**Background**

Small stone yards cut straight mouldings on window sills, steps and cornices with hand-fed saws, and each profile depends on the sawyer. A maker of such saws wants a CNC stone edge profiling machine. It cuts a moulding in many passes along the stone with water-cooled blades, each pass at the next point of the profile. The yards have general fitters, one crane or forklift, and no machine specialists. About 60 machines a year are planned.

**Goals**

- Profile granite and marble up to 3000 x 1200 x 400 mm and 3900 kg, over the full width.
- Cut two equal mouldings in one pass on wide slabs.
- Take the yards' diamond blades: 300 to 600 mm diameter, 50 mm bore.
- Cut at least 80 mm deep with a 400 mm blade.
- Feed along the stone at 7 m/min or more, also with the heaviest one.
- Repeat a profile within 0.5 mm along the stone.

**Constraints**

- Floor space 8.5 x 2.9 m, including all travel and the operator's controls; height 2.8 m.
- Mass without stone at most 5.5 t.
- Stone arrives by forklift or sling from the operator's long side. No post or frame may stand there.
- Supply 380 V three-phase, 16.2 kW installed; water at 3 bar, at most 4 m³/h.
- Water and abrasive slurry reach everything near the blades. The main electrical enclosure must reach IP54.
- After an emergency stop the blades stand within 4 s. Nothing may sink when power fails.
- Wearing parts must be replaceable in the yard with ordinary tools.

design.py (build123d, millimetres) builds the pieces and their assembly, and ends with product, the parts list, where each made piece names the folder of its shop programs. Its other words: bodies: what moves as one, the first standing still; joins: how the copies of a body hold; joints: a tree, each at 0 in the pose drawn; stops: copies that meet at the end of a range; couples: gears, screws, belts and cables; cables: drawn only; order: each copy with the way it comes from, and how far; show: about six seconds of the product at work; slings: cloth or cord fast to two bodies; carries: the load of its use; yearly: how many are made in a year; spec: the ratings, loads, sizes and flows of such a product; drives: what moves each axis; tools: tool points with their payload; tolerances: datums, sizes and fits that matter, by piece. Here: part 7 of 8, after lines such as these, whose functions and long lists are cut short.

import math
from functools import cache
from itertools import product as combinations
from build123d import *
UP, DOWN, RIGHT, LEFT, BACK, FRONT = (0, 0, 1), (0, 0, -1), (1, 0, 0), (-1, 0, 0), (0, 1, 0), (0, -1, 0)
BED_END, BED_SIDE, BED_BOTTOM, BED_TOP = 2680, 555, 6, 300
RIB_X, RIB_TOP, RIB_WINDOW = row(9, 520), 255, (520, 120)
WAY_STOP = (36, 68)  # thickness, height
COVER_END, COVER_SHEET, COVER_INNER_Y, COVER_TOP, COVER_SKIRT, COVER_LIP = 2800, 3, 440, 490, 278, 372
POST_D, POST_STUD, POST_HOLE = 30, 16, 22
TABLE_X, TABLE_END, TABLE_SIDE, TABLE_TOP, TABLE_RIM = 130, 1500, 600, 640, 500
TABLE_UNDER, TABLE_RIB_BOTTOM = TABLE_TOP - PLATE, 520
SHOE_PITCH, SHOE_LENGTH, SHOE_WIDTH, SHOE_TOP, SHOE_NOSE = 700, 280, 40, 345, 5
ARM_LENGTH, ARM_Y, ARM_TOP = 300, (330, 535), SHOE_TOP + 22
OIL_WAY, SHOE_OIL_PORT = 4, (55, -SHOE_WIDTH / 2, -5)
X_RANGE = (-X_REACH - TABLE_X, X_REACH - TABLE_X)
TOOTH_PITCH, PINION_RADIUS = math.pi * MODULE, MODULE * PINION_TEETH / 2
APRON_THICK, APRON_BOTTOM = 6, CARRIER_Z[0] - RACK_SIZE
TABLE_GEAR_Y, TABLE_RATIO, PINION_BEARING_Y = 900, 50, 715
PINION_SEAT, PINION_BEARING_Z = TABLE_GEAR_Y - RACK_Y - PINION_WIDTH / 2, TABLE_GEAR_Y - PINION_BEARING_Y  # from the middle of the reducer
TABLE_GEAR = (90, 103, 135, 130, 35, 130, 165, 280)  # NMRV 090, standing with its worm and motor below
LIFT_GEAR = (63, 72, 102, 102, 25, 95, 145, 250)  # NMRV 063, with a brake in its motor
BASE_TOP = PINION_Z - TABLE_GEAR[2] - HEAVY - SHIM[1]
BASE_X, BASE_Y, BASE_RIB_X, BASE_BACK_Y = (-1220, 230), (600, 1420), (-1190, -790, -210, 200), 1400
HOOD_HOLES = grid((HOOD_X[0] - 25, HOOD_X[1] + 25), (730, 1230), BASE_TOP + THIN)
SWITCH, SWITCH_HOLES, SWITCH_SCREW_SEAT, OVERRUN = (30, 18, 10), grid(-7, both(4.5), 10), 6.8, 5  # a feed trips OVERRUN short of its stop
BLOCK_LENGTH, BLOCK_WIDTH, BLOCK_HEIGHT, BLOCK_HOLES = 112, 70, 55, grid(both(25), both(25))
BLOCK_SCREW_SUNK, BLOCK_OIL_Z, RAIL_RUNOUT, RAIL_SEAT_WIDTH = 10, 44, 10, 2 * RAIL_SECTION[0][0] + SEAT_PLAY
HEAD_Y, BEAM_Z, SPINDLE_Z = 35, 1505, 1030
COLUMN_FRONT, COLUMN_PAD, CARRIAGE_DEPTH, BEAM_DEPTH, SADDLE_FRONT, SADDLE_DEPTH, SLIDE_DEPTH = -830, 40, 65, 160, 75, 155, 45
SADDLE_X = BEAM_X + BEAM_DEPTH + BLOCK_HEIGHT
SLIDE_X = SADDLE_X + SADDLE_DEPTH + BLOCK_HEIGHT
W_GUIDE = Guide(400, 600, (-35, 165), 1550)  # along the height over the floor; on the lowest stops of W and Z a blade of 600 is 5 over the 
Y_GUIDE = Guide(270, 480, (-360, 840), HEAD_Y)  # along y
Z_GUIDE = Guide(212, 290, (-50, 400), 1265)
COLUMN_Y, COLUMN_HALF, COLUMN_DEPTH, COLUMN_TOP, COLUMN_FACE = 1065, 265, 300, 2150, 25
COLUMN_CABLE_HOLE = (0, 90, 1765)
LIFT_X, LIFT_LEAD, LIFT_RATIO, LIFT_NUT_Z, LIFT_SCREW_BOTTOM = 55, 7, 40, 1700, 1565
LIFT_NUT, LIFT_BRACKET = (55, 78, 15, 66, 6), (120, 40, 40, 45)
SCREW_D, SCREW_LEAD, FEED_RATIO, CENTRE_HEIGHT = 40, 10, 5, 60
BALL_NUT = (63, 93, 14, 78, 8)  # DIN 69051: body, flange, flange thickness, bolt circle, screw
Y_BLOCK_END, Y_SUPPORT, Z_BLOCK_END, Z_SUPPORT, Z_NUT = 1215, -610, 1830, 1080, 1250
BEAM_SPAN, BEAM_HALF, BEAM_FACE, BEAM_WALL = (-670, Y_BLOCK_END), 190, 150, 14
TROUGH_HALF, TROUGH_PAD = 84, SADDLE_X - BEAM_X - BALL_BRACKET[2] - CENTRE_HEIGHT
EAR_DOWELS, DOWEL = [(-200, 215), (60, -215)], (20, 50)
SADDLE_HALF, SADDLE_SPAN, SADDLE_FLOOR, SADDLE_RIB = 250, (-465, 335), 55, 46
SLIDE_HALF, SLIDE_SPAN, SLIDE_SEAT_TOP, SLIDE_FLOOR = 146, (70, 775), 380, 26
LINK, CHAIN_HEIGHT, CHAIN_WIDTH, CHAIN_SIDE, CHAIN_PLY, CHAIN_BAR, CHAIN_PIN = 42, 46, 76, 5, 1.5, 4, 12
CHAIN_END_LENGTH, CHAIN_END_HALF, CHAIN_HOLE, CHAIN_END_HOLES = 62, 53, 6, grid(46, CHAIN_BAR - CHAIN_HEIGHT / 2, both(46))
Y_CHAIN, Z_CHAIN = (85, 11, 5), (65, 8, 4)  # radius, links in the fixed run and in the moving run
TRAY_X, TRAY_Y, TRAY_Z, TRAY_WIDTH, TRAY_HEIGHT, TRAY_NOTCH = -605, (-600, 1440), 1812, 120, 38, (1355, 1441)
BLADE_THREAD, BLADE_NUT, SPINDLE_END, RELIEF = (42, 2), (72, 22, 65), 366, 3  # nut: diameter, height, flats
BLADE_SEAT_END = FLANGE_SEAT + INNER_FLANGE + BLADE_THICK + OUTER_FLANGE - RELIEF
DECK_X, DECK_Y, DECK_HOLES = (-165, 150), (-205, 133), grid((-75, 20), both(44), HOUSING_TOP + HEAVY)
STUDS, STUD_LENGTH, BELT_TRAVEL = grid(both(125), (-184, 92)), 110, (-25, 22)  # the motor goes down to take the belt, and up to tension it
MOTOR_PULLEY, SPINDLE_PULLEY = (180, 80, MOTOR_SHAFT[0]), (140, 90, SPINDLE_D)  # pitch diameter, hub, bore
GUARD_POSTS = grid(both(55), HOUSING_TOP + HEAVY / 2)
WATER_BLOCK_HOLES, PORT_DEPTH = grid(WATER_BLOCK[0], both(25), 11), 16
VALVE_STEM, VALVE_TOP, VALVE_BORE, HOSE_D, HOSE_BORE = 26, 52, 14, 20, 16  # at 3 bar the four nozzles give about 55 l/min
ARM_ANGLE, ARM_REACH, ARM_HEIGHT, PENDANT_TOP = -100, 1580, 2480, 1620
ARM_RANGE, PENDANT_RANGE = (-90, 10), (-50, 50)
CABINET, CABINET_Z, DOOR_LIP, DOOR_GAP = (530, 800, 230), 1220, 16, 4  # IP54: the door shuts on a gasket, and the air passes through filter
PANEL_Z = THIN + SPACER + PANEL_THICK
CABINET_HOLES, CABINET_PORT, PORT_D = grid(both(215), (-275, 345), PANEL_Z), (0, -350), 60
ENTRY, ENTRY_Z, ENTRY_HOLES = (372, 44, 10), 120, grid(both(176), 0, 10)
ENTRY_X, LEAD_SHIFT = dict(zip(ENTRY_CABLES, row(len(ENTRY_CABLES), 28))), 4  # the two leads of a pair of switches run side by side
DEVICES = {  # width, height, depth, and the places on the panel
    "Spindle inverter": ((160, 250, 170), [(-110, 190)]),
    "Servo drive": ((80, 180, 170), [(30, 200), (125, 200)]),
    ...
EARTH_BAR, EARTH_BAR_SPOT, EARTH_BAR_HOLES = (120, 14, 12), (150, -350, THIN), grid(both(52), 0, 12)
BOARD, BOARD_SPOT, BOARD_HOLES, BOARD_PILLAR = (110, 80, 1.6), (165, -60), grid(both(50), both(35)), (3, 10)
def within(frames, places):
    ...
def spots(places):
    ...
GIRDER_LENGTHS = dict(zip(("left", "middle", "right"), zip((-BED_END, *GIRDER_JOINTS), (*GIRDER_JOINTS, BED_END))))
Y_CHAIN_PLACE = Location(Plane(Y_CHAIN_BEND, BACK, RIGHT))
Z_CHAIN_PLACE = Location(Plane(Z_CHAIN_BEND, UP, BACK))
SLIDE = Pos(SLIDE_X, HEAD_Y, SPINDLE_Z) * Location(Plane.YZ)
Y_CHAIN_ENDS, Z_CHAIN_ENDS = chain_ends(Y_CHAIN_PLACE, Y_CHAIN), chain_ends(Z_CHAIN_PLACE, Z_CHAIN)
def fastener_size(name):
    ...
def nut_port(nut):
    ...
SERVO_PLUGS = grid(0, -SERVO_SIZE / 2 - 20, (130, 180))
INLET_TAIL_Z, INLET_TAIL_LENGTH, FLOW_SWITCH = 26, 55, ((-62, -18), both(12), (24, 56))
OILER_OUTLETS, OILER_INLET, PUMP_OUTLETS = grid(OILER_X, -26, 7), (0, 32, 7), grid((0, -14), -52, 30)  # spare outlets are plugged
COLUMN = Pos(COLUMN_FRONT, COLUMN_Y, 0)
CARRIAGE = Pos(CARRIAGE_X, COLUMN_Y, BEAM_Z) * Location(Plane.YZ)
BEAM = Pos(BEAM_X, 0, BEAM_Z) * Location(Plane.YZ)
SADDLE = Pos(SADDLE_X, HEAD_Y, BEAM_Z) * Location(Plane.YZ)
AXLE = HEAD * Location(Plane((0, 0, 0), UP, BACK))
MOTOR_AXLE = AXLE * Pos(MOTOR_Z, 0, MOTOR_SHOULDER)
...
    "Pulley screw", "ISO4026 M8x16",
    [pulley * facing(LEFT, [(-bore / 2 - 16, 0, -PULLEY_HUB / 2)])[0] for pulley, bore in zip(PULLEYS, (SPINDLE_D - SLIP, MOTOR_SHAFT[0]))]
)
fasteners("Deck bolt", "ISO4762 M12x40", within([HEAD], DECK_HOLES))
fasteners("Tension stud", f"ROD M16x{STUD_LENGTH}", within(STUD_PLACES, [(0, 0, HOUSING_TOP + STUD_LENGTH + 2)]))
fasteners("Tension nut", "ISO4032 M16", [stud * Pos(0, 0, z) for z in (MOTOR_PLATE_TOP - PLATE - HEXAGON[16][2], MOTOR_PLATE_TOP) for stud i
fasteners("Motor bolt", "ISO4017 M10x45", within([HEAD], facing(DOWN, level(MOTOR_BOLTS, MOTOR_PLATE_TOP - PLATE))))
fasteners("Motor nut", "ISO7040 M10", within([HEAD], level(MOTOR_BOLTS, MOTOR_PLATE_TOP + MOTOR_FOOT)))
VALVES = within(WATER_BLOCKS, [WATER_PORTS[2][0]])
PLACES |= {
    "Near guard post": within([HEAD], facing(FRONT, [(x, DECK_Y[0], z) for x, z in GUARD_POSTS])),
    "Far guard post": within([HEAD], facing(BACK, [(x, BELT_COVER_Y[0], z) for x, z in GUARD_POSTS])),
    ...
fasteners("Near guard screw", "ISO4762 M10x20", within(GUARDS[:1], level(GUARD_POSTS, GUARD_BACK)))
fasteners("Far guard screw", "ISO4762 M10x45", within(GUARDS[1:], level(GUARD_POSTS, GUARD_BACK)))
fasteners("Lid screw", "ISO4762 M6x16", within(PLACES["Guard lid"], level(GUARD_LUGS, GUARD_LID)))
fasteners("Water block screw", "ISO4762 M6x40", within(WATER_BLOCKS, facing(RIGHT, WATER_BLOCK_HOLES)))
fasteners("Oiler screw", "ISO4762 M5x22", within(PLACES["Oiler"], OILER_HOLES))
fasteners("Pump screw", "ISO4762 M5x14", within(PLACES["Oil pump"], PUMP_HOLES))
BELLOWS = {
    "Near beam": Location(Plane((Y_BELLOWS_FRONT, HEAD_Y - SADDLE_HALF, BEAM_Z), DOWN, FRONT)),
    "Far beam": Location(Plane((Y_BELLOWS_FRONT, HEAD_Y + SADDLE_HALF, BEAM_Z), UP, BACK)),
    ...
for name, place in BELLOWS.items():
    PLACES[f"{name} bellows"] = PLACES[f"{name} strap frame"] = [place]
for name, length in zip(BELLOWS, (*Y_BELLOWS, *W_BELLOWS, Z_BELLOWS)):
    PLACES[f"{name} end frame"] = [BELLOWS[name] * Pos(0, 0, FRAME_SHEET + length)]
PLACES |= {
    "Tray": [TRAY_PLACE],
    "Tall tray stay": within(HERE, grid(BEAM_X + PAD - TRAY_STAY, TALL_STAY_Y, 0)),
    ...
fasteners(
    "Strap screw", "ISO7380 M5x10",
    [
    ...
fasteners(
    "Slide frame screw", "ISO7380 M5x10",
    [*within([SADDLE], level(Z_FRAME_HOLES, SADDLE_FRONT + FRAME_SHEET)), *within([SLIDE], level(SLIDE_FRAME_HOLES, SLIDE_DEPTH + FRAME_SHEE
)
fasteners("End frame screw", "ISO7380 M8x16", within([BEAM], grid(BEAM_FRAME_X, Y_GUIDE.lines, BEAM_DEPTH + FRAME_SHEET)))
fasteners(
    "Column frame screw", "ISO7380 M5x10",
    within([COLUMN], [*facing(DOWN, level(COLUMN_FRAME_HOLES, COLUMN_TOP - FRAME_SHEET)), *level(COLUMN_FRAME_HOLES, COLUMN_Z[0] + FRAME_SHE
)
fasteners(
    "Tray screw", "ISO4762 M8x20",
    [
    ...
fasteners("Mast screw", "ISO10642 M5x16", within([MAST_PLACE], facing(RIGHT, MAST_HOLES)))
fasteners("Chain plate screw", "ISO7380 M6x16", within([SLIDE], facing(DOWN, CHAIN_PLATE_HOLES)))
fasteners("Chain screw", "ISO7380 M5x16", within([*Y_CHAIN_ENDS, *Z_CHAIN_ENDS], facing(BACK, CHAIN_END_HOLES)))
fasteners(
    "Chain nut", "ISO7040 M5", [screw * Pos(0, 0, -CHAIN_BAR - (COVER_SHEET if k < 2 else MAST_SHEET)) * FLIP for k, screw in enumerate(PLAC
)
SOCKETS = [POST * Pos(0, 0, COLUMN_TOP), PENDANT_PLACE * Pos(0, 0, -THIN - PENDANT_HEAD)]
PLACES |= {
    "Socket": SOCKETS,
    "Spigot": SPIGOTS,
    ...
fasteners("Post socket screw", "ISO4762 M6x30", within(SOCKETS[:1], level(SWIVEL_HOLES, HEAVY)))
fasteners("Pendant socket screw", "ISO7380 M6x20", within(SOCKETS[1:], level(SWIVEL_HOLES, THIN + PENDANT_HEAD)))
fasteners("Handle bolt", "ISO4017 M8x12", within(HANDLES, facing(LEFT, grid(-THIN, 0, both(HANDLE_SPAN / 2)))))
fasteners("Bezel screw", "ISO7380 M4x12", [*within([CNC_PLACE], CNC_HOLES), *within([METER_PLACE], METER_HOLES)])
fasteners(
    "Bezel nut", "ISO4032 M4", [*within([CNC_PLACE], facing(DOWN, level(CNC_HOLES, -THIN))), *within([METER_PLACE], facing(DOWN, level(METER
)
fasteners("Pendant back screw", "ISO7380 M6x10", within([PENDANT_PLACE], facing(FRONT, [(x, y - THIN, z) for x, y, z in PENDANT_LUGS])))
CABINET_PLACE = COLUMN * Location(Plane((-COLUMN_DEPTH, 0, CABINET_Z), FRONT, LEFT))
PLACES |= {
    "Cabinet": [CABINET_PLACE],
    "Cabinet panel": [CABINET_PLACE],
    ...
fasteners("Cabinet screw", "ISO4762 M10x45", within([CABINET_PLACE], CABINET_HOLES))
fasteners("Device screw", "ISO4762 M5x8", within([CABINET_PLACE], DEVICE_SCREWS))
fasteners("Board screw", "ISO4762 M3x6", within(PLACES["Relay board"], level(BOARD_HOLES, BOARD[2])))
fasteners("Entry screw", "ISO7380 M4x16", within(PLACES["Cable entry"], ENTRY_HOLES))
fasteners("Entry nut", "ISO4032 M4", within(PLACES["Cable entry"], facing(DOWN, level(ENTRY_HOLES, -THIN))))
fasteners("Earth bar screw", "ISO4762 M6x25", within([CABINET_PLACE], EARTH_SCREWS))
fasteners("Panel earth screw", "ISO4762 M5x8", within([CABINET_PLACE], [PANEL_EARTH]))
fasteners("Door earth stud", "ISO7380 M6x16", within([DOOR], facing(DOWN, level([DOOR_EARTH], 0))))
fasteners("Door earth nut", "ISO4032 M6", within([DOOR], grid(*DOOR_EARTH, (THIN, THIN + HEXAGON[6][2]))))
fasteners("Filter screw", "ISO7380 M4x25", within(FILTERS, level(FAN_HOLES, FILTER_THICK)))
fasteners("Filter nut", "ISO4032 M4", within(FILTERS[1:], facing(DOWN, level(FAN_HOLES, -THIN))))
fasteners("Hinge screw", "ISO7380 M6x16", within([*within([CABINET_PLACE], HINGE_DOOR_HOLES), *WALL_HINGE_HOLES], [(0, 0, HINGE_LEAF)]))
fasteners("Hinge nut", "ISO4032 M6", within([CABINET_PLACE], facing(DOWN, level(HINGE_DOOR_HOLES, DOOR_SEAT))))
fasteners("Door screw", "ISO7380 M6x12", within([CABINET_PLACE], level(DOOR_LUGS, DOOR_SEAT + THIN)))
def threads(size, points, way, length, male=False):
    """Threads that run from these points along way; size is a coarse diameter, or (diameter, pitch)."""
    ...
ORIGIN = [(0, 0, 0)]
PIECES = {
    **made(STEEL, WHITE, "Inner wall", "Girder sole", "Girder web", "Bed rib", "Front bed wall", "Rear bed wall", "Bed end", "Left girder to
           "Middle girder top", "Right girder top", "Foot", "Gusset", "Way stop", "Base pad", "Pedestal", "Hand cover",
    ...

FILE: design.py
# Threads between pieces that are made here. The near blade nut and its end of the spindle are cut left-hand, so that the cut tightens both nuts;
for name, planned in {
    **{post: threads(10, [(0, 0, -RELIEF)], DOWN, POST_STUD - RELIEF, male=True) for post in ("Cover post", "Near guard post", "Far guard post")},
    "Way stop": threads(10, [(0, 0, WAY_STOP[1])], DOWN, POST_STUD + 2),
    "Deck": [t for y, way in zip(DECK_Y, (BACK, FRONT)) for t in threads(10, [(x, y, z) for x, z in GUARD_POSTS], way, POST_STUD + 2)],
    "Spindle": [
        t for way in (DOWN, UP) for t in threads(BLADE_THREAD, [Vector(way) * (BLADE_SEAT_END + RELIEF)], way, SPINDLE_END - BLADE_SEAT_END - RELIEF, male=True)
    ],
    **{nut: threads(BLADE_THREAD, ORIGIN, UP, BLADE_NUT[1]) for nut in ("Left-hand blade nut", "Right-hand blade nut")},
}.items():
    PIECES[name]["threads"] = planned


# ---- Bodies and joins


def copies(*names):
    """All copies of these pieces; a copy's own name stands for itself."""
    return [c for name in names for c in ([f"{name}-{k + 1}" for k in range(len(PLACES[name]))] if name in PLACES else [name])]


def share(k, parts, *names):
    """The k-th of so many equal shares of the copies of each piece."""
    return [c for name in names for n in [len(PLACES[name]) // parts] for c in copies(name)[k * n : (k + 1) * n]]


def join(how, first, second):
    """Joins each of the first to its own share of the second, or shares the second out among the first."""
    first, second = (copies(c) if isinstance(c, str) else c for c in (first, second))
    count = max(len(first), len(second))
    return [[first[k * len(first) // count], second[k * len(second) // count], how] for k in range(count)]


def weld(first, *others):
    return [j for other in others for j in join("weld", first, other)]


def weld_all(first, *others):
    return [[a, b, "weld"] for a in copies(first) for b in copies(*others)]


def rail_stops(k, name="Rail stop"):
    """Those of the lift, the saddle or the slide."""
    return share(k, 3, name)


def oiler(k):
    """That of the table, the carriage, the saddle or the slide, with its screws."""
    return share(k, 4, "Oiler", "Oiler screw")


def oil_pump(k):
    return share(k, 3, "Oil pump", "Pump screw")


def feed_frame(k):
    axis = "YZ"[k]
    shared = (
        "Fixed block", "Support block", "Fixed bearing outer ring", "Support bearing outer ring", "Feed cap", "Bell", "Feed cap screw", "Bell screw",
        "Servo screw", "Pillow screw", "Pillow dowel"
    )
    return [
        *share(k, 2, *shared), *copies(f"{axis} reducer", f"{axis} servo", f"{axis} rail", f"{axis} rail screw"), *rail_stops(k + 1),
        *rail_stops(k + 1, "Rail stop screw"), *share(k + 3, 5, "Limit switch", "Switch screw"), f"Window plug-{k + 1}"
    ]


def feed_shaft(k):
    axis = "YZ"[k]
    return [
        *share(k, 2, "Fixed bearing inner ring", "Support bearing inner ring", "Feed lock nut", "Coupling", "Coupling key", "Coupling screw"),
        *copies(f"{axis} ball screw", f"{axis} reducer output")
    ]


def feed_rider(k):
    axis = "YZ"[k]
    return [*share(k, 2, "Nut bracket", "Ball nut screw"), *copies(f"{axis} ball nut", f"{axis} block", f"{axis} block screw", f"{axis} bracket screw")]


BED_WALLS, GIRDER_TOPS = copies("Front bed wall", "Rear bed wall"), [f"{length.title()} girder top" for length in GIRDER_LENGTHS]
PENDANT_LUG_COPIES, CABINET_LUG_COPIES = share(2, 5, "Lug"), share(3, 5, "Lug")
GUARD_LUG_COPIES = [*share(0, 5, "Lug"), *share(8, 10, "Lug"), *share(1, 5, "Lug"), *share(9, 10, "Lug")]
GUARD_SPACERS, CABINET_SPACERS = copies("Spacer")[:2], copies("Spacer")[2:]
CHAIN_BOLTS = ("Chain screw", "Chain nut")
*PENDANT_NUTS, DOOR_NUT = copies("Button nut")
BODIES = {
    "frame": copies("Rear bed wall"),
    "table": [*oiler(0), *oil_pump(0), *copies(
        "Table top", "Table web", "Table leg", "Front table side", "Rear table side", "Table end", "Pump end", "Table arm", "Flat shoe", "V shoe", "Flat liner",
        "V liner", "Flat wiper", "V wiper", "Hook", "Rack carrier", "Rack", "Rack apron", "Dog", "End cam", "Shoe screw", "Liner screw", "Wiper screw",
        "Hook screw", "Carrier screw", "Rack screw", "Apron screw", "Dog screw")],
    "pinion": copies(
        "Pinion", "Pinion shaft", "Table worm wheel", "Reducer key", "Pinion key", "Pinion screw", "Pinion bearing ring", "Bearing ring screw", "End washer",
        "End screw"),
    "table rotor": copies("Table rotor"),
    "beam": [*feed_frame(0), *share(1, 2, "Strap screw"), *share(0, 4, *CHAIN_BOLTS), *oiler(1), *oil_pump(1), *copies(
        "Carriage", "Beam", "Beam bolt", "Beam dowel", "W block", "W block screw", "W bracket screw", "Lift nut", "Lift nut bracket", "Lift nut screw",
        "Safety nut", "Y servo cap", "Tray", "Tall tray stay", "Short tray stay", "Tray screw", "Y chain", "Y chain end-1", "Near beam end frame",
        "Far beam end frame", "End frame screw", "Upper column strap frame", "Lower column strap frame")],
    "lift screw": copies("Lift screw", "Lift worm wheel", "Lift key", "Lift lock nut", "Thrust bearing shaft washer"),
    "lift rotor": copies("Lift rotor"),
    "saddle": [*feed_rider(0), *feed_frame(1), *share(0, 2, "Strap screw"), *share(1, 4, *CHAIN_BOLTS), *share(2, 4, *CHAIN_BOLTS), *copies(
        *oiler(2), *oil_pump(2), *share(0, 2, "Slide frame screw"), "Saddle", "Mast", "Mast screw", "Y chain end-2", "Z chain", "Z chain end-1",
        "Near beam bellows", "Far beam bellows", "Near beam strap frame", "Far beam strap frame", "Slide end frame")],
    "slide": [*feed_rider(1), *share(3, 4, *CHAIN_BOLTS), *GUARD_LUG_COPIES, *GUARD_SPACERS, *oiler(3), *share(1, 2, "Slide frame screw"), *copies(
        "Slide", "Chain plate", "Chain plate screw", "Z chain end-2", "Slide bellows", "Slide strap frame", "Spindle housing", "Housing bolt", "Housing dowel",
        "Spindle bearing outer ring", "Spindle cap", "Spindle cap screw", "Spindle seal", "Deck", "Deck bolt", "Tension stud", "Tension nut", "Motor plate",
        "Saw motor", "Motor bolt", "Motor nut", "Belt", "Belt cover back", "Belt cover rim", "Belt cover face", "Window plug-3", "Near guard post",
        "Far guard post", "Guard back", "Guard rim", "Guard lid", "Near guard screw", "Far guard screw", "Lid screw", "Water block", "Water block screw",
        "Front nozzle", "Rear nozzle", "Valve", "Hose tee", "Hose elbow")],
    **{f"{axis} screw": feed_shaft(k) for k, axis in enumerate("YZ")},
    **{f"{axis} rotor": copies(f"{axis} servo rotor", f"{axis} reducer input") for axis in "YZ"},
    "spindle": copies(
        "Spindle", "Spindle bearing inner ring", "Spindle lock nut", "Flinger", "Flinger screw", "Flange key", "Inner flange", "Blade", "Outer flange",
        "Left-hand blade nut", "Right-hand blade nut", "Spindle pulley", "Spindle pulley key", "Pulley screw-1"),
    "saw rotor": copies("Saw rotor", "Motor pulley", "Motor pulley key", "Pulley screw-2"),
    "main switch": ["Main switch knob-1"],
    "near valve": ["Valve lever-1"],
    "far valve": ["Valve lever-2"],
    "arm": copies("Spigot", "Swivel pin", "Swivel washer", "Swivel nut", "Arm post", "Arm lug", "Arm boom", "Arm drop", "Elbow sleeve", "Elbow middle"),
    "pendant": [*PENDANT_LUG_COPIES, *copies(
        "Socket-2", "Pendant socket screw", "Pendant rim", "Pendant head", "Pendant face", "Pendant back", "Pendant back screw", "Handle", "Handle bolt", "CNC",
        "CNC display", "CNC screen", "CNC keys", "Ammeter", "Bezel screw", "Bezel nut", "Selector", "Push button", "Stop disc-1", "Stop button-1",
        *PENDANT_NUTS)],
}

# Welds are MAG fillets, or TIG on sheet of 2 mm; the lengths of a girder's top and the halves of a way cover are butted.
# Screws in what turns, and all those of the saw head, go in with thread-locking compound; pipe threads take sealant
JOINS = [
    *weld("Girder sole", "Inner wall", BED_WALLS),
    *(j for top in GIRDER_TOPS for j in weld(top, "Inner wall", BED_WALLS)),
    *weld("Middle girder top", "Left girder top", "Right girder top"),
    *weld_all("Girder web", "Inner wall-2", "Girder sole-2", "Rear bed wall"),
    *weld_all("Bed rib", "Inner wall"),
    *weld_all("Bed end", "Inner wall", *BED_WALLS),
    *weld(BED_WALLS, "Foot", "Gusset"),
    *weld("Foot", "Gusset"),
    *weld("Left way cover", "Right way cover"),
    *weld_all("Table top", "Table web", "Table leg", "Front table side", "Rear table side", "Table end", "Pump end"),
    *weld_all("Table leg", "Table web"),
    *(j for end in ("Table end", "Pump end") for j in weld_all(end, "Front table side", "Rear table side")),
    *weld("Table leg", "Table arm"),
    *weld([f"Table web-{k}" for k in (5, 3, 1, 1, 3, 5)], "Table arm"),
    *weld_all("Base rib", "Base top", "Base flange", "Base back", "Base sole"),
    *weld("Rack apron", "End cam"),
    *weld("Base top", "Base back", "Pinion guard", "Base pad"),
    *weld("Hood", "Hood back"),
    *(j for wall in ("Column face", "Front column side", "Rear column side", "Column back") for j in weld(wall, "Column foot", "Diaphragm", "Column head")),
    *(j for wall in ("Column face", "Column back") for j in weld(wall, "Front column side", "Rear column side")),
    *weld("Column face", "Rail pad"),
    *weld("Belt cover rim", "Belt cover face"),
    *weld("Guard rim", "Guard back", GUARD_LUG_COPIES),
    *weld("Tray", "Tall tray stay", "Short tray stay"),
    *weld("Spigot", copies("Arm post", "Arm drop")),
    *weld("Arm post", "Arm lug"),
    *weld("Elbow sleeve", copies("Arm post", "Arm boom", "Arm drop", "Arm boom"), "Elbow middle"),
    *weld("Pendant rim", "Pendant head", "Pendant face", PENDANT_LUG_COPIES),
    *weld("Pendant head", "Pendant face"),
    *weld("Cabinet", CABINET_LUG_COPIES),
    *join("press", "Spindle", "Spindle bearing inner ring"),
    *join("press", "Spindle cap", "Spindle seal"),
    *join("press", copies("Y ball screw", "Z ball screw"), "Support bearing inner ring"),
    *join("press", "Lift cup", "Lift seal"),
    *join("press", "Base pad", "Column dowel"),
    *join("press", "Carriage", "Beam dowel"),
    *join("press", copies("Beam", "Saddle"), "Pillow dowel"),
    *join("press", "Slide", "Housing dowel"),
    *join("press", copies("Bell", "Belt cover rim"), "Window plug"),
    *join("press", "Cabinet door", "Knob seal"),
    *join("glue", "Cabinet door", "Door gasket"),
    *join("press", "Spigot-2", "Swivel pin"),
    *join("press", "Column back", "Grommet"),
    *join("press", copies("Hood", "Column face", "Column cap"), "Cable bush"),
    *join("glue", "CNC", copies("CNC display", "CNC screen", "CNC keys")),  # they come as one bought unit
    # A chain's last links snap over the brackets' pins and can turn there
    *(j for axis in "YZ" for j in join("press", f"{axis} chain", f"{axis} chain end")),
    *(j for name in BELLOWS for j in join("glue", f"{name} bellows", copies(f"{name} strap frame", f"{name} end frame"))),  # by their maker
]


# ---- Motion


def joint(name, kind, on, moves, place, axis, travel=None, **more):
    return {
        "name": name, "type": kind, "on": on, "moves": moves, "at": list(place.position), "axis": list(axis), **({"range": list(travel)} if travel else {}),
        **more
    }


def shaft(name, on, place, axis):
    return joint(name, "hinge", on, name, place, axis)


def geared(follower, driver, ratio, *between):
    return {"follows": follower, "drive": driver, "ratio": ratio, "between": copies(*between), "unit": True}


def stops(name, travel, *pairs):
    return [{"joint": name, "at": end, "between": list(pair)} for end, pair in zip(travel, pairs)]


def drive(name, motor, rotor, rated, overload, speed, **more):
    return {"joint": name, "by": copies(motor, rotor), "rated": round(rated), "peak": round(overload * rated), "speed": round(speed, 1), **more}


JOINTS = [
    joint("X", "slide", "frame", "table", Pos(TABLE_X, 0, SHOE_TOP), RIGHT, X_RANGE),
    joint("W", "slide", "frame", "beam", CARRIAGE, UP, W_GUIDE.travel, holds_by=["Lift nut-1", "Lift screw-1"]),
    joint("Y", "slide", "beam", "saddle", SADDLE, BACK, Y_GUIDE.travel),
    joint("Z", "slide", "saddle", "slide", Pos(SLIDE_X, HEAD_Y, Z_NUT), UP, Z_GUIDE.travel),
    shaft("spindle", "slide", AXLE, BACK),
    shaft("saw rotor", "slide", MOTOR_AXLE, BACK),
    shaft("pinion", "frame", PINION * Pos(0, 0, PINION_SEAT), BACK),
    shaft("table rotor", "frame", TABLE_GEAR_PLACE * Pos(0, TABLE_GEAR[0], 0), RIGHT),
    shaft("lift screw", "frame", LIFT, UP),
    shaft("lift rotor", "frame", LIFT_GEAR_PLACE * Pos(0, LIFT_GEAR[0], 0), RIGHT),
    *(
        shaft(f"{axis} {part}", on, place, way) for axis, on, way, *places in zip("YZ", ("beam", "saddle"), (BACK, UP), FEEDS, SERVOS)
        for part, place in zip(("screw", "rotor"), places)
    ),
    joint("arm", "hinge", "frame", "arm", SOCKETS[0], UP, ARM_RANGE, holds_by=["Swivel washer-1", "Socket-1"]),
    joint("pendant", "hinge", "arm", "pendant", SOCKETS[1], UP, PENDANT_RANGE, holds_by=["Swivel washer-2", "Socket-2"]),
    joint("main switch", "hinge", "frame", "main switch", PLACES["Main switch knob"][0], LEFT, (0, 90), holds_by=["Main switch knob-1", "Main breaker-1"]),
    *(
        joint(name, "hinge", "slide", name, VALVES[k] * Pos(0, 0, VALVE_STEM), RIGHT, (0, 90), holds_by=[f"Valve lever-{k + 1}", f"Valve-{k + 1}"])
        for k, name in enumerate(("near valve", "far valve"))
    ),
]
STOPS = [
    *stops("X", X_RANGE, ("Table arm-4", "Buffer-1"), ("Table arm-6", "Buffer-4")),
    *(
        s for k, (axis, (guide, *_)) in enumerate(GUIDES.items())
        for s in stops(axis, guide.travel, *((copies("Lift nut bracket", "Nut bracket")[k], stop) for stop in rail_stops(k)[:2]))
    ),
    *stops("arm", ARM_RANGE, *(("Arm lug-1", stop) for stop in copies("Arm stop"))),
    *stops("pendant", PENDANT_RANGE, *[("Swivel pin-1", "Socket-2")] * 2),
]
COUPLES = [
    {"follows": "pinion", "drive": "X", "ratio": math.degrees(1 / PINION_RADIUS), "between": ["Pinion-1", "Rack-1"]},
    geared("table rotor", "pinion", TABLE_RATIO, "Table rotor", "Table worm wheel"),
    geared("lift screw", "W", -360 / LIFT_LEAD, "Lift screw", "Lift nut"),
    geared("lift rotor", "lift screw", LIFT_RATIO, "Lift rotor", "Lift worm wheel"),
    *(geared(f"{axis} screw", axis, -360 / SCREW_LEAD, f"{axis} ball screw", f"{axis} ball nut") for axis in "YZ"),
    *(geared(f"{axis} rotor", f"{axis} screw", FEED_RATIO, f"{axis} reducer input", f"{axis} reducer output") for axis in "YZ"),
    {"follows": "saw rotor", "drive": "spindle", "between": ["Motor pulley-1", "Spindle pulley-1"], "belt": "Belt-1"},
]

# Motors: N m, rpm. A worm stage passes on 0.74 of the power, the lift's thread 0.33, a ball screw with its reducer 0.86, the belt 0.95
TABLE_MOTOR, LIFT_MOTOR, SERVO_MOTOR, SAW_MOTOR = (10.2, 1400), (3.75, 1400), (4.8, 3000), (72, 1460)
FEED_FORCE, FEED_SPEED = 0.86 * SERVO_MOTOR[0] * FEED_RATIO * 2000 * math.pi / SCREW_LEAD, SERVO_MOTOR[1] / FEED_RATIO * SCREW_LEAD / 60
BELT_RATIO = MOTOR_PULLEY[0] / SPINDLE_PULLEY[0]
DRIVES = [
    drive(
        "X", "Table motor", "Table rotor", 0.74 * TABLE_MOTOR[0] * TABLE_RATIO * 1000 / PINION_RADIUS, 1.5,
        TABLE_MOTOR[1] / TABLE_RATIO * math.pi * PINION_RADIUS / 30
    ),
    drive(
        "W", "Lift motor", "Lift rotor", 0.74 * 0.33 * LIFT_MOTOR[0] * LIFT_RATIO * 2000 * math.pi / LIFT_LEAD, 1.5, LIFT_MOTOR[1] / LIFT_RATIO * LIFT_LEAD / 60,
        brake=True
    ),
    drive("Y", "Y servo", "Y servo rotor", FEED_FORCE, 2, FEED_SPEED / 2),
    drive("Z", "Z servo", "Z servo rotor", FEED_FORCE, 2, FEED_SPEED / 4, brake=True),
    drive("spindle", "Saw motor", "Saw rotor", 0.95 * SAW_MOTOR[0] / BELT_RATIO, 1.5, 6 * SAW_MOTOR[1] * BELT_RATIO),
]


# ---- Order of assembly


def put(way, travel, *names):
    """One step for each name: its copies come together, from this way."""
    return [{"put": copies(name) if isinstance(name, str) else name, "from": list(way), "travel": travel} for name in names]


def first(*names):
    return [{"put": copies(*names)}]


def axial(travel, *names, way=UP):
    """The copies come along their own z, or another way of their own; those that lie alike share a step."""
    steps = []
    for name in names:
        alike = {}
        for copy in copies(name) if isinstance(name, str) else name:
            piece, number = copy.rsplit("-", 1)
            turned_way = (Location((0, 0, 0), PLACES[piece][int(number) - 1].orientation) * Pos(way)).position
            alike.setdefault(tuple(round(v, 6) + 0.0 for v in turned_way), []).append(copy)
        steps += [step for heading, together in alike.items() for step in put(heading, travel, together)]
    return steps


def screws(*names):
    length = lambda name: fastener_size(FASTENERS[name if isinstance(name, str) else name[0].rsplit("-", 1)[0]])[1]
    return [step for name in names for step in axial(length(name) + 5, name)]


def group(name, way, travel, *steps):
    return [{"group": name, "steps": [step for some in steps for step in some]}, *put(way, travel, [f"@{name}"])]


def rings(name):
    return list(zip(copies(f"{name} inner ring"), copies(f"{name} outer ring")))


def guide_steps(axis, along):
    guide = GUIDES[axis][0]
    near, far = (copies(f"{axis} block")[n::2] for n in ((0, 1) if along == UP else (1, 0)))
    return [*put(RIGHT, 60, f"{axis} rail"), *screws(f"{axis} rail screw"), *put(along, guide.length, near, far)]


def stop_steps(k):
    return [*put(RIGHT, 50, rail_stops(k)), *screws(rail_stops(k, "Rail stop screw"))]


def switch_steps(k):
    return [*axial(30, share(k, 5, "Limit switch")), *screws(share(k, 5, "Switch screw"))]


def fitted(unit):
    """An oiler or a pump, and its screws."""
    return [*axial(20, unit[:1]), *screws(unit[1:])]


def feed_steps(k, axis, out):
    own, back, length = (lambda name: share(k, 2, name)), -Vector(out), FEED_LENGTHS[k]
    return [
        *axial(20, own("Pillow dowel")),
        *group(
            f"{axis} feed", RIGHT, 200,
            first(f"{axis} ball screw", f"{axis} ball nut"), put(out, length, own("Nut bracket")), screws(own("Ball nut screw")),
            put(out, 110, own("Fixed block")),
            put(out, 90, *map(list, rings("Fixed bearing")[2 * k : 2 * k + 2])), put(out, 60, own("Feed lock nut"), own("Feed cap")),
            screws(own("Feed cap screw")),
            axial(20, own("Coupling key")[:1], way=RIGHT), put(out, 40, own("Coupling")), put(out, 90, own("Bell")),
            group(
                f"{axis} reducer", out, 50, first(f"{axis} reducer", f"{axis} reducer output", f"{axis} reducer input"),
                axial(20, own("Coupling key")[1:], way=RIGHT)
            ),
            screws(own("Bell screw")), axial(60, own("Coupling screw")), axial(10, f"Window plug-{k + 1}"),
            put(out, 50, copies(*(n for n in PLACES if n.startswith(f"{axis} servo")))), screws(own("Servo screw")),
            put(back, 30, list(rings("Support bearing")[k])), put(back, 40, own("Support block"))),
        *screws(own("Pillow screw")),
    ]


def guard_steps(k, side, out):
    own = lambda name: share(k, 2, name)
    return [
        *group(f"{side} guard", out, 120, first(*own("Guard back")), put(out, 120, own("Guard rim"), GUARD_LUG_COPIES[6 * k : 6 * k + 6])),
        *screws(f"{side.title()} guard screw"),
        *put(out, 90, own("Inner flange"), own("Blade"), own("Outer flange"), ("Left-hand blade nut", "Right-hand blade nut")[k]),
        *put(out, 30, own("Guard lid")),
    ]


def jack_steps(some):
    return [*axial(90, copies("Levelling pad")[some], way=BACK), *put(UP, 30, copies("Jack nut")[some]), *screws(copies("Jack screw")[some])]


def gearmotor_parts(name):
    return copies(*(f"{name} {part}" for part in ("reducer", "motor", "motor cowl", "rotor", "worm wheel")))


def bellows_unit(name):
    return copies(f"{name} bellows", f"{name} strap frame", f"{name} end frame")


def chain_bolts(k):
    return [*screws(share(k, 4, "Chain screw")), *axial(12, share(k, 4, "Chain nut"))]


ARM_WAY = Vector(RIGHT).rotate(Axis.Z, ARM_ANGLE)
PENDANT_FRONT = Vector(UP).cross(ARM_WAY)
WAY_LENGTHS = [[f"Flat way-{k}", f"V way-{k}"] for k in (1, 2, 3)]
ORDER = [
    # The bed is welded, levelled and given its ways
    {"group": "bed", "steps": [
        *first("Inner wall-1"), *put(BACK, 30, "Bed rib", "Inner wall-2"), *put(UP, 300, "Girder sole"), *put(FRONT, 30, "Front bed wall"),
        *put(BACK, 30, "Girder web", "Rear bed wall"),
        *put(UP, 30, *GIRDER_TOPS), *axial(30, "Bed end", way=RIGHT), *axial(30, "Foot", "Gusset", way=BACK)]},
    *first("@bed"), *jack_steps(slice(len(FEET))),
    *group(
        "base", BACK, 60, first("Base top"), put(DOWN, 30, "Base rib"), put(FRONT, 30, "Base flange"), put(BACK, 30, "Base back"), put(DOWN, 30, "Base sole"),
        put(UP, 30, "Pinion guard", "Base pad")
    ),
    *screws("Base bolt"), *jack_steps(slice(len(FEET), None)),
    *put(UP, 40, *WAY_LENGTHS, "Hold-down rail"), *screws("Way screw", "Hold-down screw"),
    # The table slides in from the end, then its drive, stops and covers follow
    *group(
        "table", RIGHT, 2 * BED_END,
        first("Table top"),
        put(DOWN, 280, "Table web", "Table leg", "Front table side", "Rear table side", "Table end", "Pump end", "Table arm", "Flat shoe", "V shoe", "Hook"),
        screws("Shoe screw", "Hook screw"), axial(10, "Flat liner", "V liner", "Flat wiper", "V wiper"), screws("Liner screw", "Wiper screw"),
        fitted(oiler(0)), fitted(oil_pump(0)), put(BACK, 30, "Rack carrier"), screws("Carrier screw"), put(DOWN, 50, "Rack"), screws("Rack screw")),
    *put(UP, 20, "Shim"),
    {"group": "table drive", "steps": [
        *first(*gearmotor_parts("Table")), *group("pinion shaft", FRONT, 150, first("Pinion shaft"), axial(20, "Reducer key", way=RIGHT)),
        *axial(20, "End washer"), *screws("End screw"), *put(DOWN, 30, "Drive plate"),
        *put(FRONT, 30, copies("Reducer foot nut")[::2]), *put(BACK, 30, copies("Reducer foot nut")[1::2]), *screws("Reducer foot screw"),
        *put(FRONT, 150, "Pedestal", copies("Pinion bearing", "Pinion bearing ring")), *screws("Pedestal bolt", "Bearing ring screw"),
        *axial(20, "Pinion key", way=RIGHT), *put(FRONT, 100, "Pinion"), *screws("Pinion screw")]},
    {"put": ["@table drive"], "path": [[0, 60, 0], [0, 0, 400]]}, *screws("Drive plate bolt"),
    *group("apron", BACK, 10, first("Rack apron"), put(BACK, 20, "End cam")), *screws("Apron screw"), *put(BACK, 20, "Dog"), *screws("Dog screw"),
    *group("switch bracket", UP, 300, first("Switch bracket"), switch_steps(0), switch_steps(1)), *screws(copies("Hood screw")[len(HOOD_HOLES) :]),
    *group("hood", UP, 320, first("Hood"), put(BACK, 10, "Hood back")), *screws(copies("Hood screw")[: len(HOOD_HOLES)]),
    *put(UP, 80, "Way stop"), *screws("Way stop screw"), *axial(20, "Buffer", "Cover post"),
    *(step for k in (1, 2) for step in group(f"way cover {k}", RIGHT, 2 * COVER_END + 20, first(f"Left way cover-{k}"), put(UP, 250, f"Right way cover-{k}"))),
    *screws("Cover screw"),
    # Column, lift and pendant arm
    *put(UP, 30, "Column dowel"),
    *group(
        "column", UP, 60,
        first("Column foot"), put(UP, 30, "Column face"), put(FRONT, 30, "Front column side"), put(BACK, 30, "Rear column side"),
        put(LEFT, 300, "Diaphragm", "Column back"),
        put(UP, 30, "Column head"), put(RIGHT, 30, "Rail pad")),
    *screws("Column bolt"), *guide_steps("W", UP), *switch_steps(2), *axial(20, "Water inlet", copies("Cable bush")[:2]), *screws("Inlet screw"),

    *group(
        "cap", UP, 700,
        first("Column cap"), group("lift cup", UP, 20, first("Lift cup"), put(DOWN, 20, "Lift seal")),
        put(UP, 60, copies("Thrust bearing housing washer", "Thrust bearing shaft washer")),
        group("lift screw", DOWN, 200, first("Lift screw", "Lift nut", "Safety nut"), put(UP, 800, "Lift nut bracket"), screws("Lift nut screw")),
        put(UP, 150, "Lift lock nut"), axial(20, "Lift key", way=RIGHT),
        put(DOWN, 20, "Socket-1"), screws("Post socket screw"), put(UP, 40, "Arm stop"), screws("Arm stop screw"),
        group(
            "arm", UP, 110,
            first("Arm boom"), group("rear elbow", -ARM_WAY, 60, first("Elbow middle-1"), put(DOWN, 20, "Elbow sleeve-1"), put(ARM_WAY, 20, "Elbow sleeve-2")),
            group("front elbow", ARM_WAY, 60, first("Elbow middle-2"), put(DOWN, 20, "Elbow sleeve-3"), put(-ARM_WAY, 20, "Elbow sleeve-4")),
            put(DOWN, 60, copies("Arm post", "Arm drop"), "Spigot", "Swivel pin"), axial(30, "Arm lug", way=BACK)),
        put(DOWN, 30, "Swivel washer-1", "Swivel nut-1"), put(UP, 130, gearmotor_parts("Lift")), screws("Lift cup screw")),
    *screws("Cap bolt"), *put(UP, 20, "Cable bush-3"), *axial(10, "Hand cover"), *screws("Hand cover screw"), *stop_steps(0),
    *group("carriage", RIGHT, 40, first("Carriage"), fitted(oiler(1))), *screws("W block screw", "W bracket screw"), *fitted(oil_pump(1)),
    *put(RIGHT, 140, bellows_unit("Upper column"), bellows_unit("Lower column")), *screws(share(1, 2, "Strap screw"), "Column frame screw"),
    # Beam, saddle and slide; the beam is set parallel to the table about its first dowel and bolted, and then the second is reamed in
    *put(RIGHT, 40, "Beam dowel-1", "Beam"), *screws("Beam bolt"), *put(RIGHT, BEAM_DEPTH + DOWEL[1], "Beam dowel-2"),
    *stop_steps(1), *guide_steps("Y", FRONT), *switch_steps(3), *feed_steps(0, "Y", BACK),
    *group("saddle", RIGHT, 40, first("Saddle"), fitted(oiler(2))), *screws("Y block screw", "Y bracket screw"),
    *put(RIGHT, 140, bellows_unit("Near beam"), bellows_unit("Far beam")), *screws(share(0, 2, "Strap screw"), "End frame screw"),
    *group("tray", UP, 220, first("Tray"), put(DOWN, 20, "Tall tray stay", "Short tray stay")), *screws("Tray screw"),
    *put(UP, 60, "Y chain end-1"), *chain_bolts(0),
    *put(RIGHT, 300, "Mast"), *screws("Mast screw"), *fitted(oil_pump(2)), *put(RIGHT, 70, "Z chain end-1"), *put(UP, 60, "Y chain end-2"),
    *chain_bolts(1), *chain_bolts(2),
    *stop_steps(2), *guide_steps("Z", UP), *switch_steps(4), *feed_steps(1, "Z", UP),
    *group(
        "slide", RIGHT, 40,
        first("Slide"), put(LEFT, 20, "Chain plate"), screws("Chain plate screw"), put(RIGHT, 60, "Z chain end-2"), chain_bolts(3),
        fitted(oiler(3)), axial(25, "Housing dowel-1")),
    *screws("Z block screw", "Z bracket screw"), *put(RIGHT, 200, bellows_unit("Slide")), *screws("Slide frame screw"),
    *({"put": copies(f"{axis} chain"), "in_place": "opened"} for axis in "YZ"),
    # The spindle is built on the bench; then come motor, belt, guards and water
    *group(
        "spindle", RIGHT, 40,
        first("Spindle housing"), put(FRONT, 620, "Spindle"),
        *(put(way, 330, *map(list, rings("Spindle bearing")[2 * k : 2 * k + 2]), f"Spindle lock nut-{k + 1}") for k, way in enumerate((FRONT, BACK))),
        *(
            group(f"{side} cap", way, 300, first(f"Spindle cap-{k}"), put(way, 20, f"Spindle seal-{k}"))
            for k, side, way in ((1, "near", FRONT), (2, "far", BACK))
        ),
        screws("Spindle cap screw"), axial(260, "Flinger"), screws("Flinger screw")),
    # The spindle is set level about the housing's first dowel and bolted, and then the second is reamed in
    *screws("Housing bolt"), *put(RIGHT, 300, "Housing dowel-2"),
    *put(UP, 30, "Deck"), *screws("Deck bolt"), *put(UP, 30, "Tension stud"), *put(UP, 90, share(0, 2, "Tension nut")),
    *group("saw motor", UP, 60, first("Saw motor", "Saw rotor"), put(DOWN, 20, "Motor plate"), screws("Motor bolt"), put(UP, 16, "Motor nut")),
    *({"put": [nut], "path": [[0, 0, 39], [0, y, 0]]} for nut, (_, y) in zip(share(1, 2, "Tension nut"), STUDS)),
    *put(BACK, 240, "Belt cover back"), *axial(20, "Near guard post", "Far guard post"),
    *axial(20, copies("Spindle pulley key", "Motor pulley key"), way=RIGHT), *put(BACK, 240, copies("Spindle pulley", "Motor pulley")), *screws("Pulley screw"),
    {"put": ["Belt-1"], "in_place": "wound"},  # it is endless: the motor is let down, and the belt laid over both pulleys
    *axial(20, "Flange key", way=RIGHT),
    *group("belt cover", BACK, 240, first("Belt cover face"), put(FRONT, 20, "Belt cover rim"), axial(10, "Window plug-3")), *put(BACK, 30, GUARD_SPACERS),
    *guard_steps(0, "near", FRONT), *guard_steps(1, "far", BACK), *screws("Lid screw"),
    *put(RIGHT, 20, "Water block"), *screws("Water block screw"), *put(FRONT, PORT_DEPTH, "Front nozzle"), *put(BACK, PORT_DEPTH, "Rear nozzle"),
    *put(UP, 12, *(share(k, 2, "Valve", "Valve lever") for k in (0, 1)), copies("Hose tee", "Hose elbow")),
    # Cabinet and pendant
    *group("cabinet", LEFT, 30, first("Cabinet"), put(LEFT, 60, CABINET_LUG_COPIES), axial(20, "Cable entry"), screws("Entry screw"), axial(10, "Entry nut")),
    *put(LEFT, 260, "Grommet", "Earth bar", CABINET_SPACERS), *screws("Earth bar screw"),
    *group(
        "panel", LEFT, 240,
        first("Cabinet panel"), put(LEFT, 20, copies(*DEVICES, "Main switch knob"), "Board pillar", "Relay board"),
        screws("Device screw", "Board screw", "Panel earth screw")),
    *screws("Cabinet screw"),
    *axial(20, "Door pillar"),
    *group(
        "door", LEFT, 70,
        first("Cabinet door"), put(RIGHT, 30, "Door gasket", "Fan"), axial(20, "Filter mat", "Filter", "Knob seal"), screws("Filter screw", "Door earth stud"),
        put(RIGHT, 20, "Filter nut", "Door earth nut-1", "Door earth nut-2"), axial(70, "Stop disc-2", "Stop button-2", DOOR_NUT),
        put(FRONT, 60, *(share(k, 2, "Door hinge leaf", "Cabinet hinge leaf") for k in (0, 1))), screws(share(0, 2, "Hinge screw")), axial(12, "Hinge nut")),
    *screws(share(1, 2, "Hinge screw"), "Door screw"),
    *group(
        "pendant", DOWN, 100,
        first("Pendant rim"), put(PENDANT_FRONT, 10, "Pendant face"), put(-PENDANT_FRONT, 120, "Pendant head", PENDANT_LUG_COPIES, "Socket-2"),
        screws("Pendant socket screw"),
        axial(20, "Handle", way=RIGHT), screws("Handle bolt"), axial(70, "Ammeter", "Stop disc-1", copies("Selector", "Push button", "Stop button-1")),
        axial(120, PENDANT_NUTS)),
    *({"put": [name], "path": [[0, 0, -22], list(-120 * PENDANT_FRONT)]} for name in ("Swivel washer-2", "Swivel nut-2")),
    *axial(70, copies("CNC", "CNC display", "CNC screen", "CNC keys")), *screws("Bezel screw"), *axial(10, "Bezel nut"),
    *put(-PENDANT_FRONT, 10, "Pendant back"), *screws("Pendant back screw"),
]


# ---- Cables and hoses


def cable(d, *runs, finish="black rubber"):
    """runs: a body, then its points, and so on. Corners are rounded to a little over three diameters."""
    corners = []
    for item in runs:
        if isinstance(item, str):
            body = item
        else:
            corners.append((body, Vector(item)))
    through = []
    for k, (body, point) in enumerate(corners):
        before, after = ((b[1] - a[1]).normalized() for a, b in (corners[max(k - 1, 0) :][:2], corners[: k + 2][-2:]))
        setback = 3.2 * d * math.tan(math.radians(before.get_angle(after)) / 2)
        for spot, way in [(point - before * setback, before), (point + after * setback, after)][: 1 + (setback > 0.5)]:
            through.append([body, [round(v, 1) for v in spot], [round(v, 3) for v in way]])
    return {"d": d, "finish": finish, "through": through}


def single_cores(d, whole):
    """Four cores side by side, along the line of one cable."""
    across, heading, cores = Vector(RIGHT), Vector(whole["through"][0][2]), [[], [], [], []]
    for body, point, way in whole["through"]:
        way = Vector(way)
        if heading.cross(way).length > 1e-6:
            across = across.rotate(Axis((0, 0, 0), heading.cross(way)), heading.get_angle(way))
        heading = way
        for k, core in enumerate(cores):
            shift = across.rotate(Axis((0, 0, 0), way), 45 + 90 * k) * d / math.sqrt(2)
            core.append([body, [round(v, 1) for v in Vector(point) + shift], list(way)])
    return [{**whole, "d": d, "through": core} for core in cores]


def arch(*points):
    """Where a hose or cable hangs free: points of a smooth curve through these."""
    curve, count = Edge.make_spline([Vector(p) for p in points]), 3 * len(points)
    return [tuple(curve @ (k / count)) for k in range(count + 1)]


def on(place, *points):
    return spots(within([place], points))


def terminal(name, x, z, side=-1, k=0):
    """A terminal on the underside or the top of a device, in the cabinet's frame."""
    (_, height, _), places = DEVICES[name]
    return places[k][0] + x, places[k][1] + side * height / 2, z


def leaving(name, start, *bends):
    """From a terminal down through the cable's own way in the entry plate."""
    x, floor = ENTRY_X[name], -CABINET[1] / 2
    return on(CABINET_PLACE, start, *bends, (x, floor + 45, ENTRY_Z), (x, floor - 60, ENTRY_Z))


def from_drive(name, device_name, x, k=0):
    start = terminal(device_name, x, 180, k=k)
    return leaving(name, start, (start[0], -130, start[2]))


def from_strip(name, n, *rest):
    """The first or the second lead of a pair of switches, from the terminal strip on."""
    start = strip(ENTRY_X[name], 55, -1)
    return off_strip(n, *leaving(name, start, (start[0], -285, start[2])), *rest)


def lead(n, *runs):
    """The first or the second lead of a pair of switches, along the run that they share."""
    return [item if isinstance(item, str) else tuple(v + n * LEAD_SHIFT for v in item) for item in runs]


def off_strip(n, start, *runs):
    return [(*lead(n, start)[0][:2], start[2]), *lead(n, *runs)]


def rising(name):
    """Hangs in a loop under the cabinet, which gives the lift its slack, and rises behind the column."""
    x, y, z = CABINET_PLACE.position.X - 50, RISERS[name], 660 - 14 * list(RISERS).index(name)
    return [(x, COLUMN_Y - ENTRY_X[name], z), (x, y, z), (RISER_X, y, z)]


def through_chain(place, chain, lane, fixed_body, moving_body, outward=0):
    radius, fixed, moving = chain[0] + outward, *chain[1:]
    bend = [(-1.08 * radius * math.sin(a), -1.08 * radius * math.cos(a), lane) for a in (math.radians(22.5 + 45 * k) for k in range(4))]
    return [fixed_body, *on(place, (fixed * LINK, -radius, lane), *bend[:2]), moving_body, *on(place, *bend[2:], (moving * LINK, radius, lane))]


def to_saddle(name, x=None):
    """Into the tray, and through the first drag chain."""
    y, z = RISERS[name], Y_CHAIN_ENDS[0].position.Z
    return ["beam", (x or RISER_X, y, z), (TRAY_X + LANES[name], y, z), *through_chain(Y_CHAIN_PLACE, Y_CHAIN, LANES[name], "beam", "saddle")]


def to_slide(name, y, rise):
    """Over the mast, turning back at y, and through the second drag chain."""
    lane, start, end = LANES[name], Y_CHAIN_ENDS[1].position, Z_CHAIN_ENDS[0].position
    return [
        (start.X + lane, y, start.Z), (start.X + 150, y, start.Z + rise - 10), (end.X, end.Y + lane, start.Z + rise),
        *through_chain(Z_CHAIN_PLACE, Z_CHAIN, lane, "saddle", "slide")
    ]


def over_saddle(name, n):
    """From the first drag chain along the top of the saddle, and up behind the slide's servo."""
    top = BEAM_Z + SADDLE_SPAN[1] + 8
    return [
        (TRAY_X + LANES[name], -8, Y_CHAIN_ENDS[1].position.Z), (SADDLE_X + 25 + 12 * n, 10, top), (SADDLE_X + 25 + 12 * n, 150 + 15 * n, top),
        (SADDLE_X + 85 + 12 * n, 160 + 15 * n, top + 160 + 50 * n)
    ]


def servo_plug(k, n, reach):
    x, y, z = SERVO_PLUGS[n]
    return on(SERVOS[k], (x, y - reach, z), (x, y, z))


def switch_end(k, way, reach=40):
    """Into one end of a limit switch."""
    return on(PLACES["Limit switch"][k], *((way * (SWITCH[0] / 2 + r), 0, SWITCH[2] / 2) for r in (reach, 0)))


def from_port(x, start, *bends, y=CABINET_PORT[1], depth=140):
    """Through the grommet into the column."""
    return on(CABINET_PLACE, start, *bends, (x, y, start[2]), (x, y, -depth))


def table_lead(name, k, n, y, reach):
    """Along the base, through the hood's notch, and up to a switch of the table."""
    beside, end = switch_end(k, -1, reach)
    x, floor = CABINET_PLACE.position.X - ENTRY_Z, BASE_TOP + 2
    run = from_strip(name, n, (x, COLUMN_Y - ENTRY_X[name], floor + 60), (BASE_X[0] + reach, y + 200, floor), (BASE_X[0] + reach, y, floor))
    return cable(3, "frame", *run, *((beside[0], run[-1][1], run[-1][2] + rise) for rise in (0, 80)), (*beside[:2], APRON_BOTTOM - 40), beside, end)


def lift_lead(n):
    """Inside the column, and out through its face to the lower or the upper switch."""
    y, z, way = COLUMN_CABLE_HOLE[1] - LEAD_SHIFT / 2, COLUMN_CABLE_HOLE[2] - LEAD_SHIFT / 2, 2 * n - 1
    run = off_strip(n, *from_port(8, strip(57, 64, -1), (57, -300, 64), (8, -310, 64), y=-333, depth=90), *on(COLUMN, (-160, y, z)))
    return cable(3, "frame", *run, *on(COLUMN, (13, y + n * LEAD_SHIFT, z + n * LEAD_SHIFT), (5, y - 25, z + 20 * way)), *switch_end(4 + n, -1))


def saddle_lead(n):
    """Past the saddle's drive, and along the floor of the beam's trough to the near or the far switch."""
    name, wall, floor = "Y switches", 4 - TROUGH_HALF, TROUGH_PAD - 1
    trough = on(BEAM, (1330, wall, BEAM_FACE - 15), (1120, wall, BEAM_FACE - 15), (1040, -22, floor), *[(-270, -22, floor)][n:])
    return cable(3, "frame", *from_strip(name, n, *rising(name), "beam", (RISER_X, RISERS[name], 1350), *trough), *switch_end(6 + n, -1))


def slide_lead(n):
    """Through the first drag chain, over the servo's cables, and down the saddle to the lower or the upper switch."""
    name, outward, lane = "Z switches", 9, LANES["Z switches"] + n * LEAD_SHIFT
    z, face, across = Y_CHAIN_ENDS[0].position.Z - outward, SADDLE_FRONT + 3, (-260, 250)[n]
    return cable(
        3, "frame", *from_strip(name, n, *rising(name)), "beam", *lead(n, (RISER_X, RISERS[name], z), (TRAY_X + LANES[name], RISERS[name], z)),
        *through_chain(Y_CHAIN_PLACE, Y_CHAIN, lane, "beam", "saddle", outward),
        *lead(n, (TRAY_X + LANES[name], -30, Y_CHAIN_ENDS[1].position.Z + outward), *on(SADDLE, (-78, 470, face), (-78, across, face), (-4 * n, across, face))),
        *switch_end(8 + n, -1)
    )


def oil_line(body, frame, *points):
    return cable(4, body, *on(frame, *points), finish=OIL_LINE)


def from_oiler(k, frame, n, reach, z):
    """Out of an outlet, and square to the level z of the piece that stands in this frame."""
    outlet, ahead = on(frame.inverse() * PLACES["Oiler"][k], *(Vector(OILER_OUTLETS[n]) + Vector(FRONT) * r for r in (0, reach)))
    return [outlet, ahead, (*ahead[:2], z)]


def shoe_line(n, shoe):
    """Through the windows of the table's webs, and out under an arm."""
    (outlet,), (port, inboard) = on(PLACES["Oiler"][0], OILER_OUTLETS[n]), on(shoe, SHOE_OIL_PORT, Vector(SHOE_OIL_PORT) + Vector(FRONT) * 180)
    sill = (ARM_TOP + TABLE_UNDER - RIB_WINDOW[1]) / 2 + 2
    return oil_line("table", Location(), outlet, (*outlet[:2], sill), (port[0], outlet[1], sill), (*inboard[:2], sill), inboard, port)


def down_slide(n, side, y, z):
    """Down the slide's face and its side, and round behind it."""
    edge = side * (SLIDE_HALF + 7)
    return [*from_oiler(3, SLIDE, n, 60 + 25 * min(n, 5 - n), 0)[:2], (edge, 440, z), (edge, y, z), (edge, y, PORT_Z)]


def in_cabinet(d, *points, **look):
    return cable(d, "frame", *on(CABINET_PLACE, *points), **look)


def link(d, start, y, end, *bends):
    """From one terminal to another, across at this height."""
    return in_cabinet(d, start, (start[0], y, start[2]), *bends, (end[0], bends[-1][1] if bends else y, end[2]), end)


def strip(x, z, side=1):
    return x, *terminal("Terminal strip", 0, z, side)[1:]


def board_terminal(x, side):
    return BOARD_SPOT[0] + x, BOARD_SPOT[1] + side * 33, PANEL_Z + BOARD_PILLAR[1] + 7


def earth_bar(x):
    return Vector(EARTH_BAR_SPOT) + Vector(x, 0, EARTH_BAR[2])


LANES = {"saw": -20.3, "water": 0.5, "Z power": 15.5, "Z encoder": 24.5, "Z switches": 18}  # across the drag chains
RISER_X, HOSE_LOOP = COLUMN_FRONT - 60, (130, 950)  # the hose hangs in a loop of this width and down to this height, which gives the lift its slack
RISERS = {"saw": 1372, "Y power": 1450, "Y encoder": 1462, "Z power": 1408, "Z encoder": 1418, "Y switches": 1436, "Z switches": 1426, "water": 1392}
HOSE, OIL_LINE, EARTH = "#d9d6c8 rubber", "#d8c79a rubber", "#8fb320 rubber"
CHAIN_MOUTH = Z_CHAIN_ENDS[1] * Pos(CHAIN_END_LENGTH, 0, 0)
INLET, TEE, ELBOW = PLACES["Water inlet"][0], PLACES["Hose tee"][0], PLACES["Hose elbow"][0]
HOSE_DROP = Vector(on(INLET, (INLET_TAIL_LENGTH + 66, 0, INLET_TAIL_Z))[0])
PORT_Z, LIFT_BOX = BLOCK_OIL_Z - BLOCK_HEIGHT, LIFT_GEAR[0] - LIFT_GEAR[6] / 2 - 35
W_PORTS, Y_PORTS, Z_PORTS = (
    (low + BLOCK_LENGTH / 2 - origin, high - BLOCK_LENGTH / 2 - origin)
    for (low, high), origin in ((W_GUIDE.blocks, BEAM_Z), (Y_GUIDE.blocks, HEAD_Y), (Z_GUIDE.blocks, SPINDLE_Z))
)
W_NUT_PORT, Y_NUT_PORT, Z_NUT_PORT = (
    on(frame.inverse() * place, nut_port(nut))[0]
    for frame, place, nut in zip((CARRIAGE, SADDLE, SLIDE), (LIFT_NUT_PLACE, *FEED_NUTS), (LIFT_NUT, BALL_NUT, BALL_NUT))
)

# Supply: 380 V three-phase, 4 x 10 mm2, fused at 63 A; the machine takes 37 A at most. Single cores of 10 mm2 lead from the 50 A main breaker to the
# 50 A contactor, and on to the spindle inverter and the 16 A feed breaker, and 3 x 2.5 mm2 from there to each of the four feed drives.
# 24 V 5 A comes from the power supply, which is fed ahead of the contactor through the 2 A control breaker.
# Either stop button, on the pendant or on the cabinet, opens both channels of the safety relay. At once that makes all drives brake, and drops the
# brakes of lift and slide; the spindle inverter stops the blades in 3 s and puts their 4.4 kJ into the braking resistor. After 4 s the delayed contacts
# drop the contactor and, as the second channel, the safe-torque-off inputs of all five drives.
# The supply's earth goes to the earth bar, which is screwed to the bare cabinet and column; door and panel have their own wires and studs,
# and each motor its core to its drive's earth terminal.
#   saw motor, 22 A, 33 peak: spindle inverter, "saw", four screened single cores of 6 mm2, which bear the chains' bends (9 diameters and more)
#   table motor, 3.7 A: table inverter, "table" cable, 4 x 1.5 mm2              lift motor, 1.6 A: lift inverter, 4 x 1 mm2 inside the column
#   Y and Z servos, 5 A, 10 peak: servo drives, "power" cables, 4 x 1.5 mm2     Z brake, 24 V 0.8 A: relay board, two more cores in the "Z power" cable
#   lift brake, 24 V 1 A: relay board, by the terminal strip and the lift inverter's control lead to two more cores in the lift motor's cable
#   Y and Z encoders, 5 V 0.2 A: servo drives, "encoder" cables                 lift encoder, 24 V 0.1 A: terminal strip and CNC, inside the column
#   ten limit switches, 24 V 10 mA: each has its own lead to the terminal strip, and its own input on the relay board and the CNC.
#     The dogs' two reverse the table; the other eight each shut off one direction of their drive
#   flow switch, 24 V 10 mA: terminal strip; without water the CNC holds the table               fan, 24 V 0.5 A: power supply
#   CNC, ammeter, buttons and stop button, 24 V 1 A: terminal strip, multicore inside the column and the arm; a control lead goes on to each drive
# All three encoders are absolute, so nothing is homed; the stops of W and Z keep every blade up to 600 off the table.
# But for those named as single, each line below is a whole cable or a bundle of cores
CABLES = [
    cable(
        21, "frame",
        *on(
            CABINET_PLACE, terminal("Main breaker", 0, 85), (ENTRY_X["supply"], -305, 85), (ENTRY_X["supply"], -365, ENTRY_Z),
            (ENTRY_X["supply"], 10.5 - CABINET_Z, ENTRY_Z), (ENTRY_X["supply"], 10.5 - CABINET_Z, 450)
        )
    ),
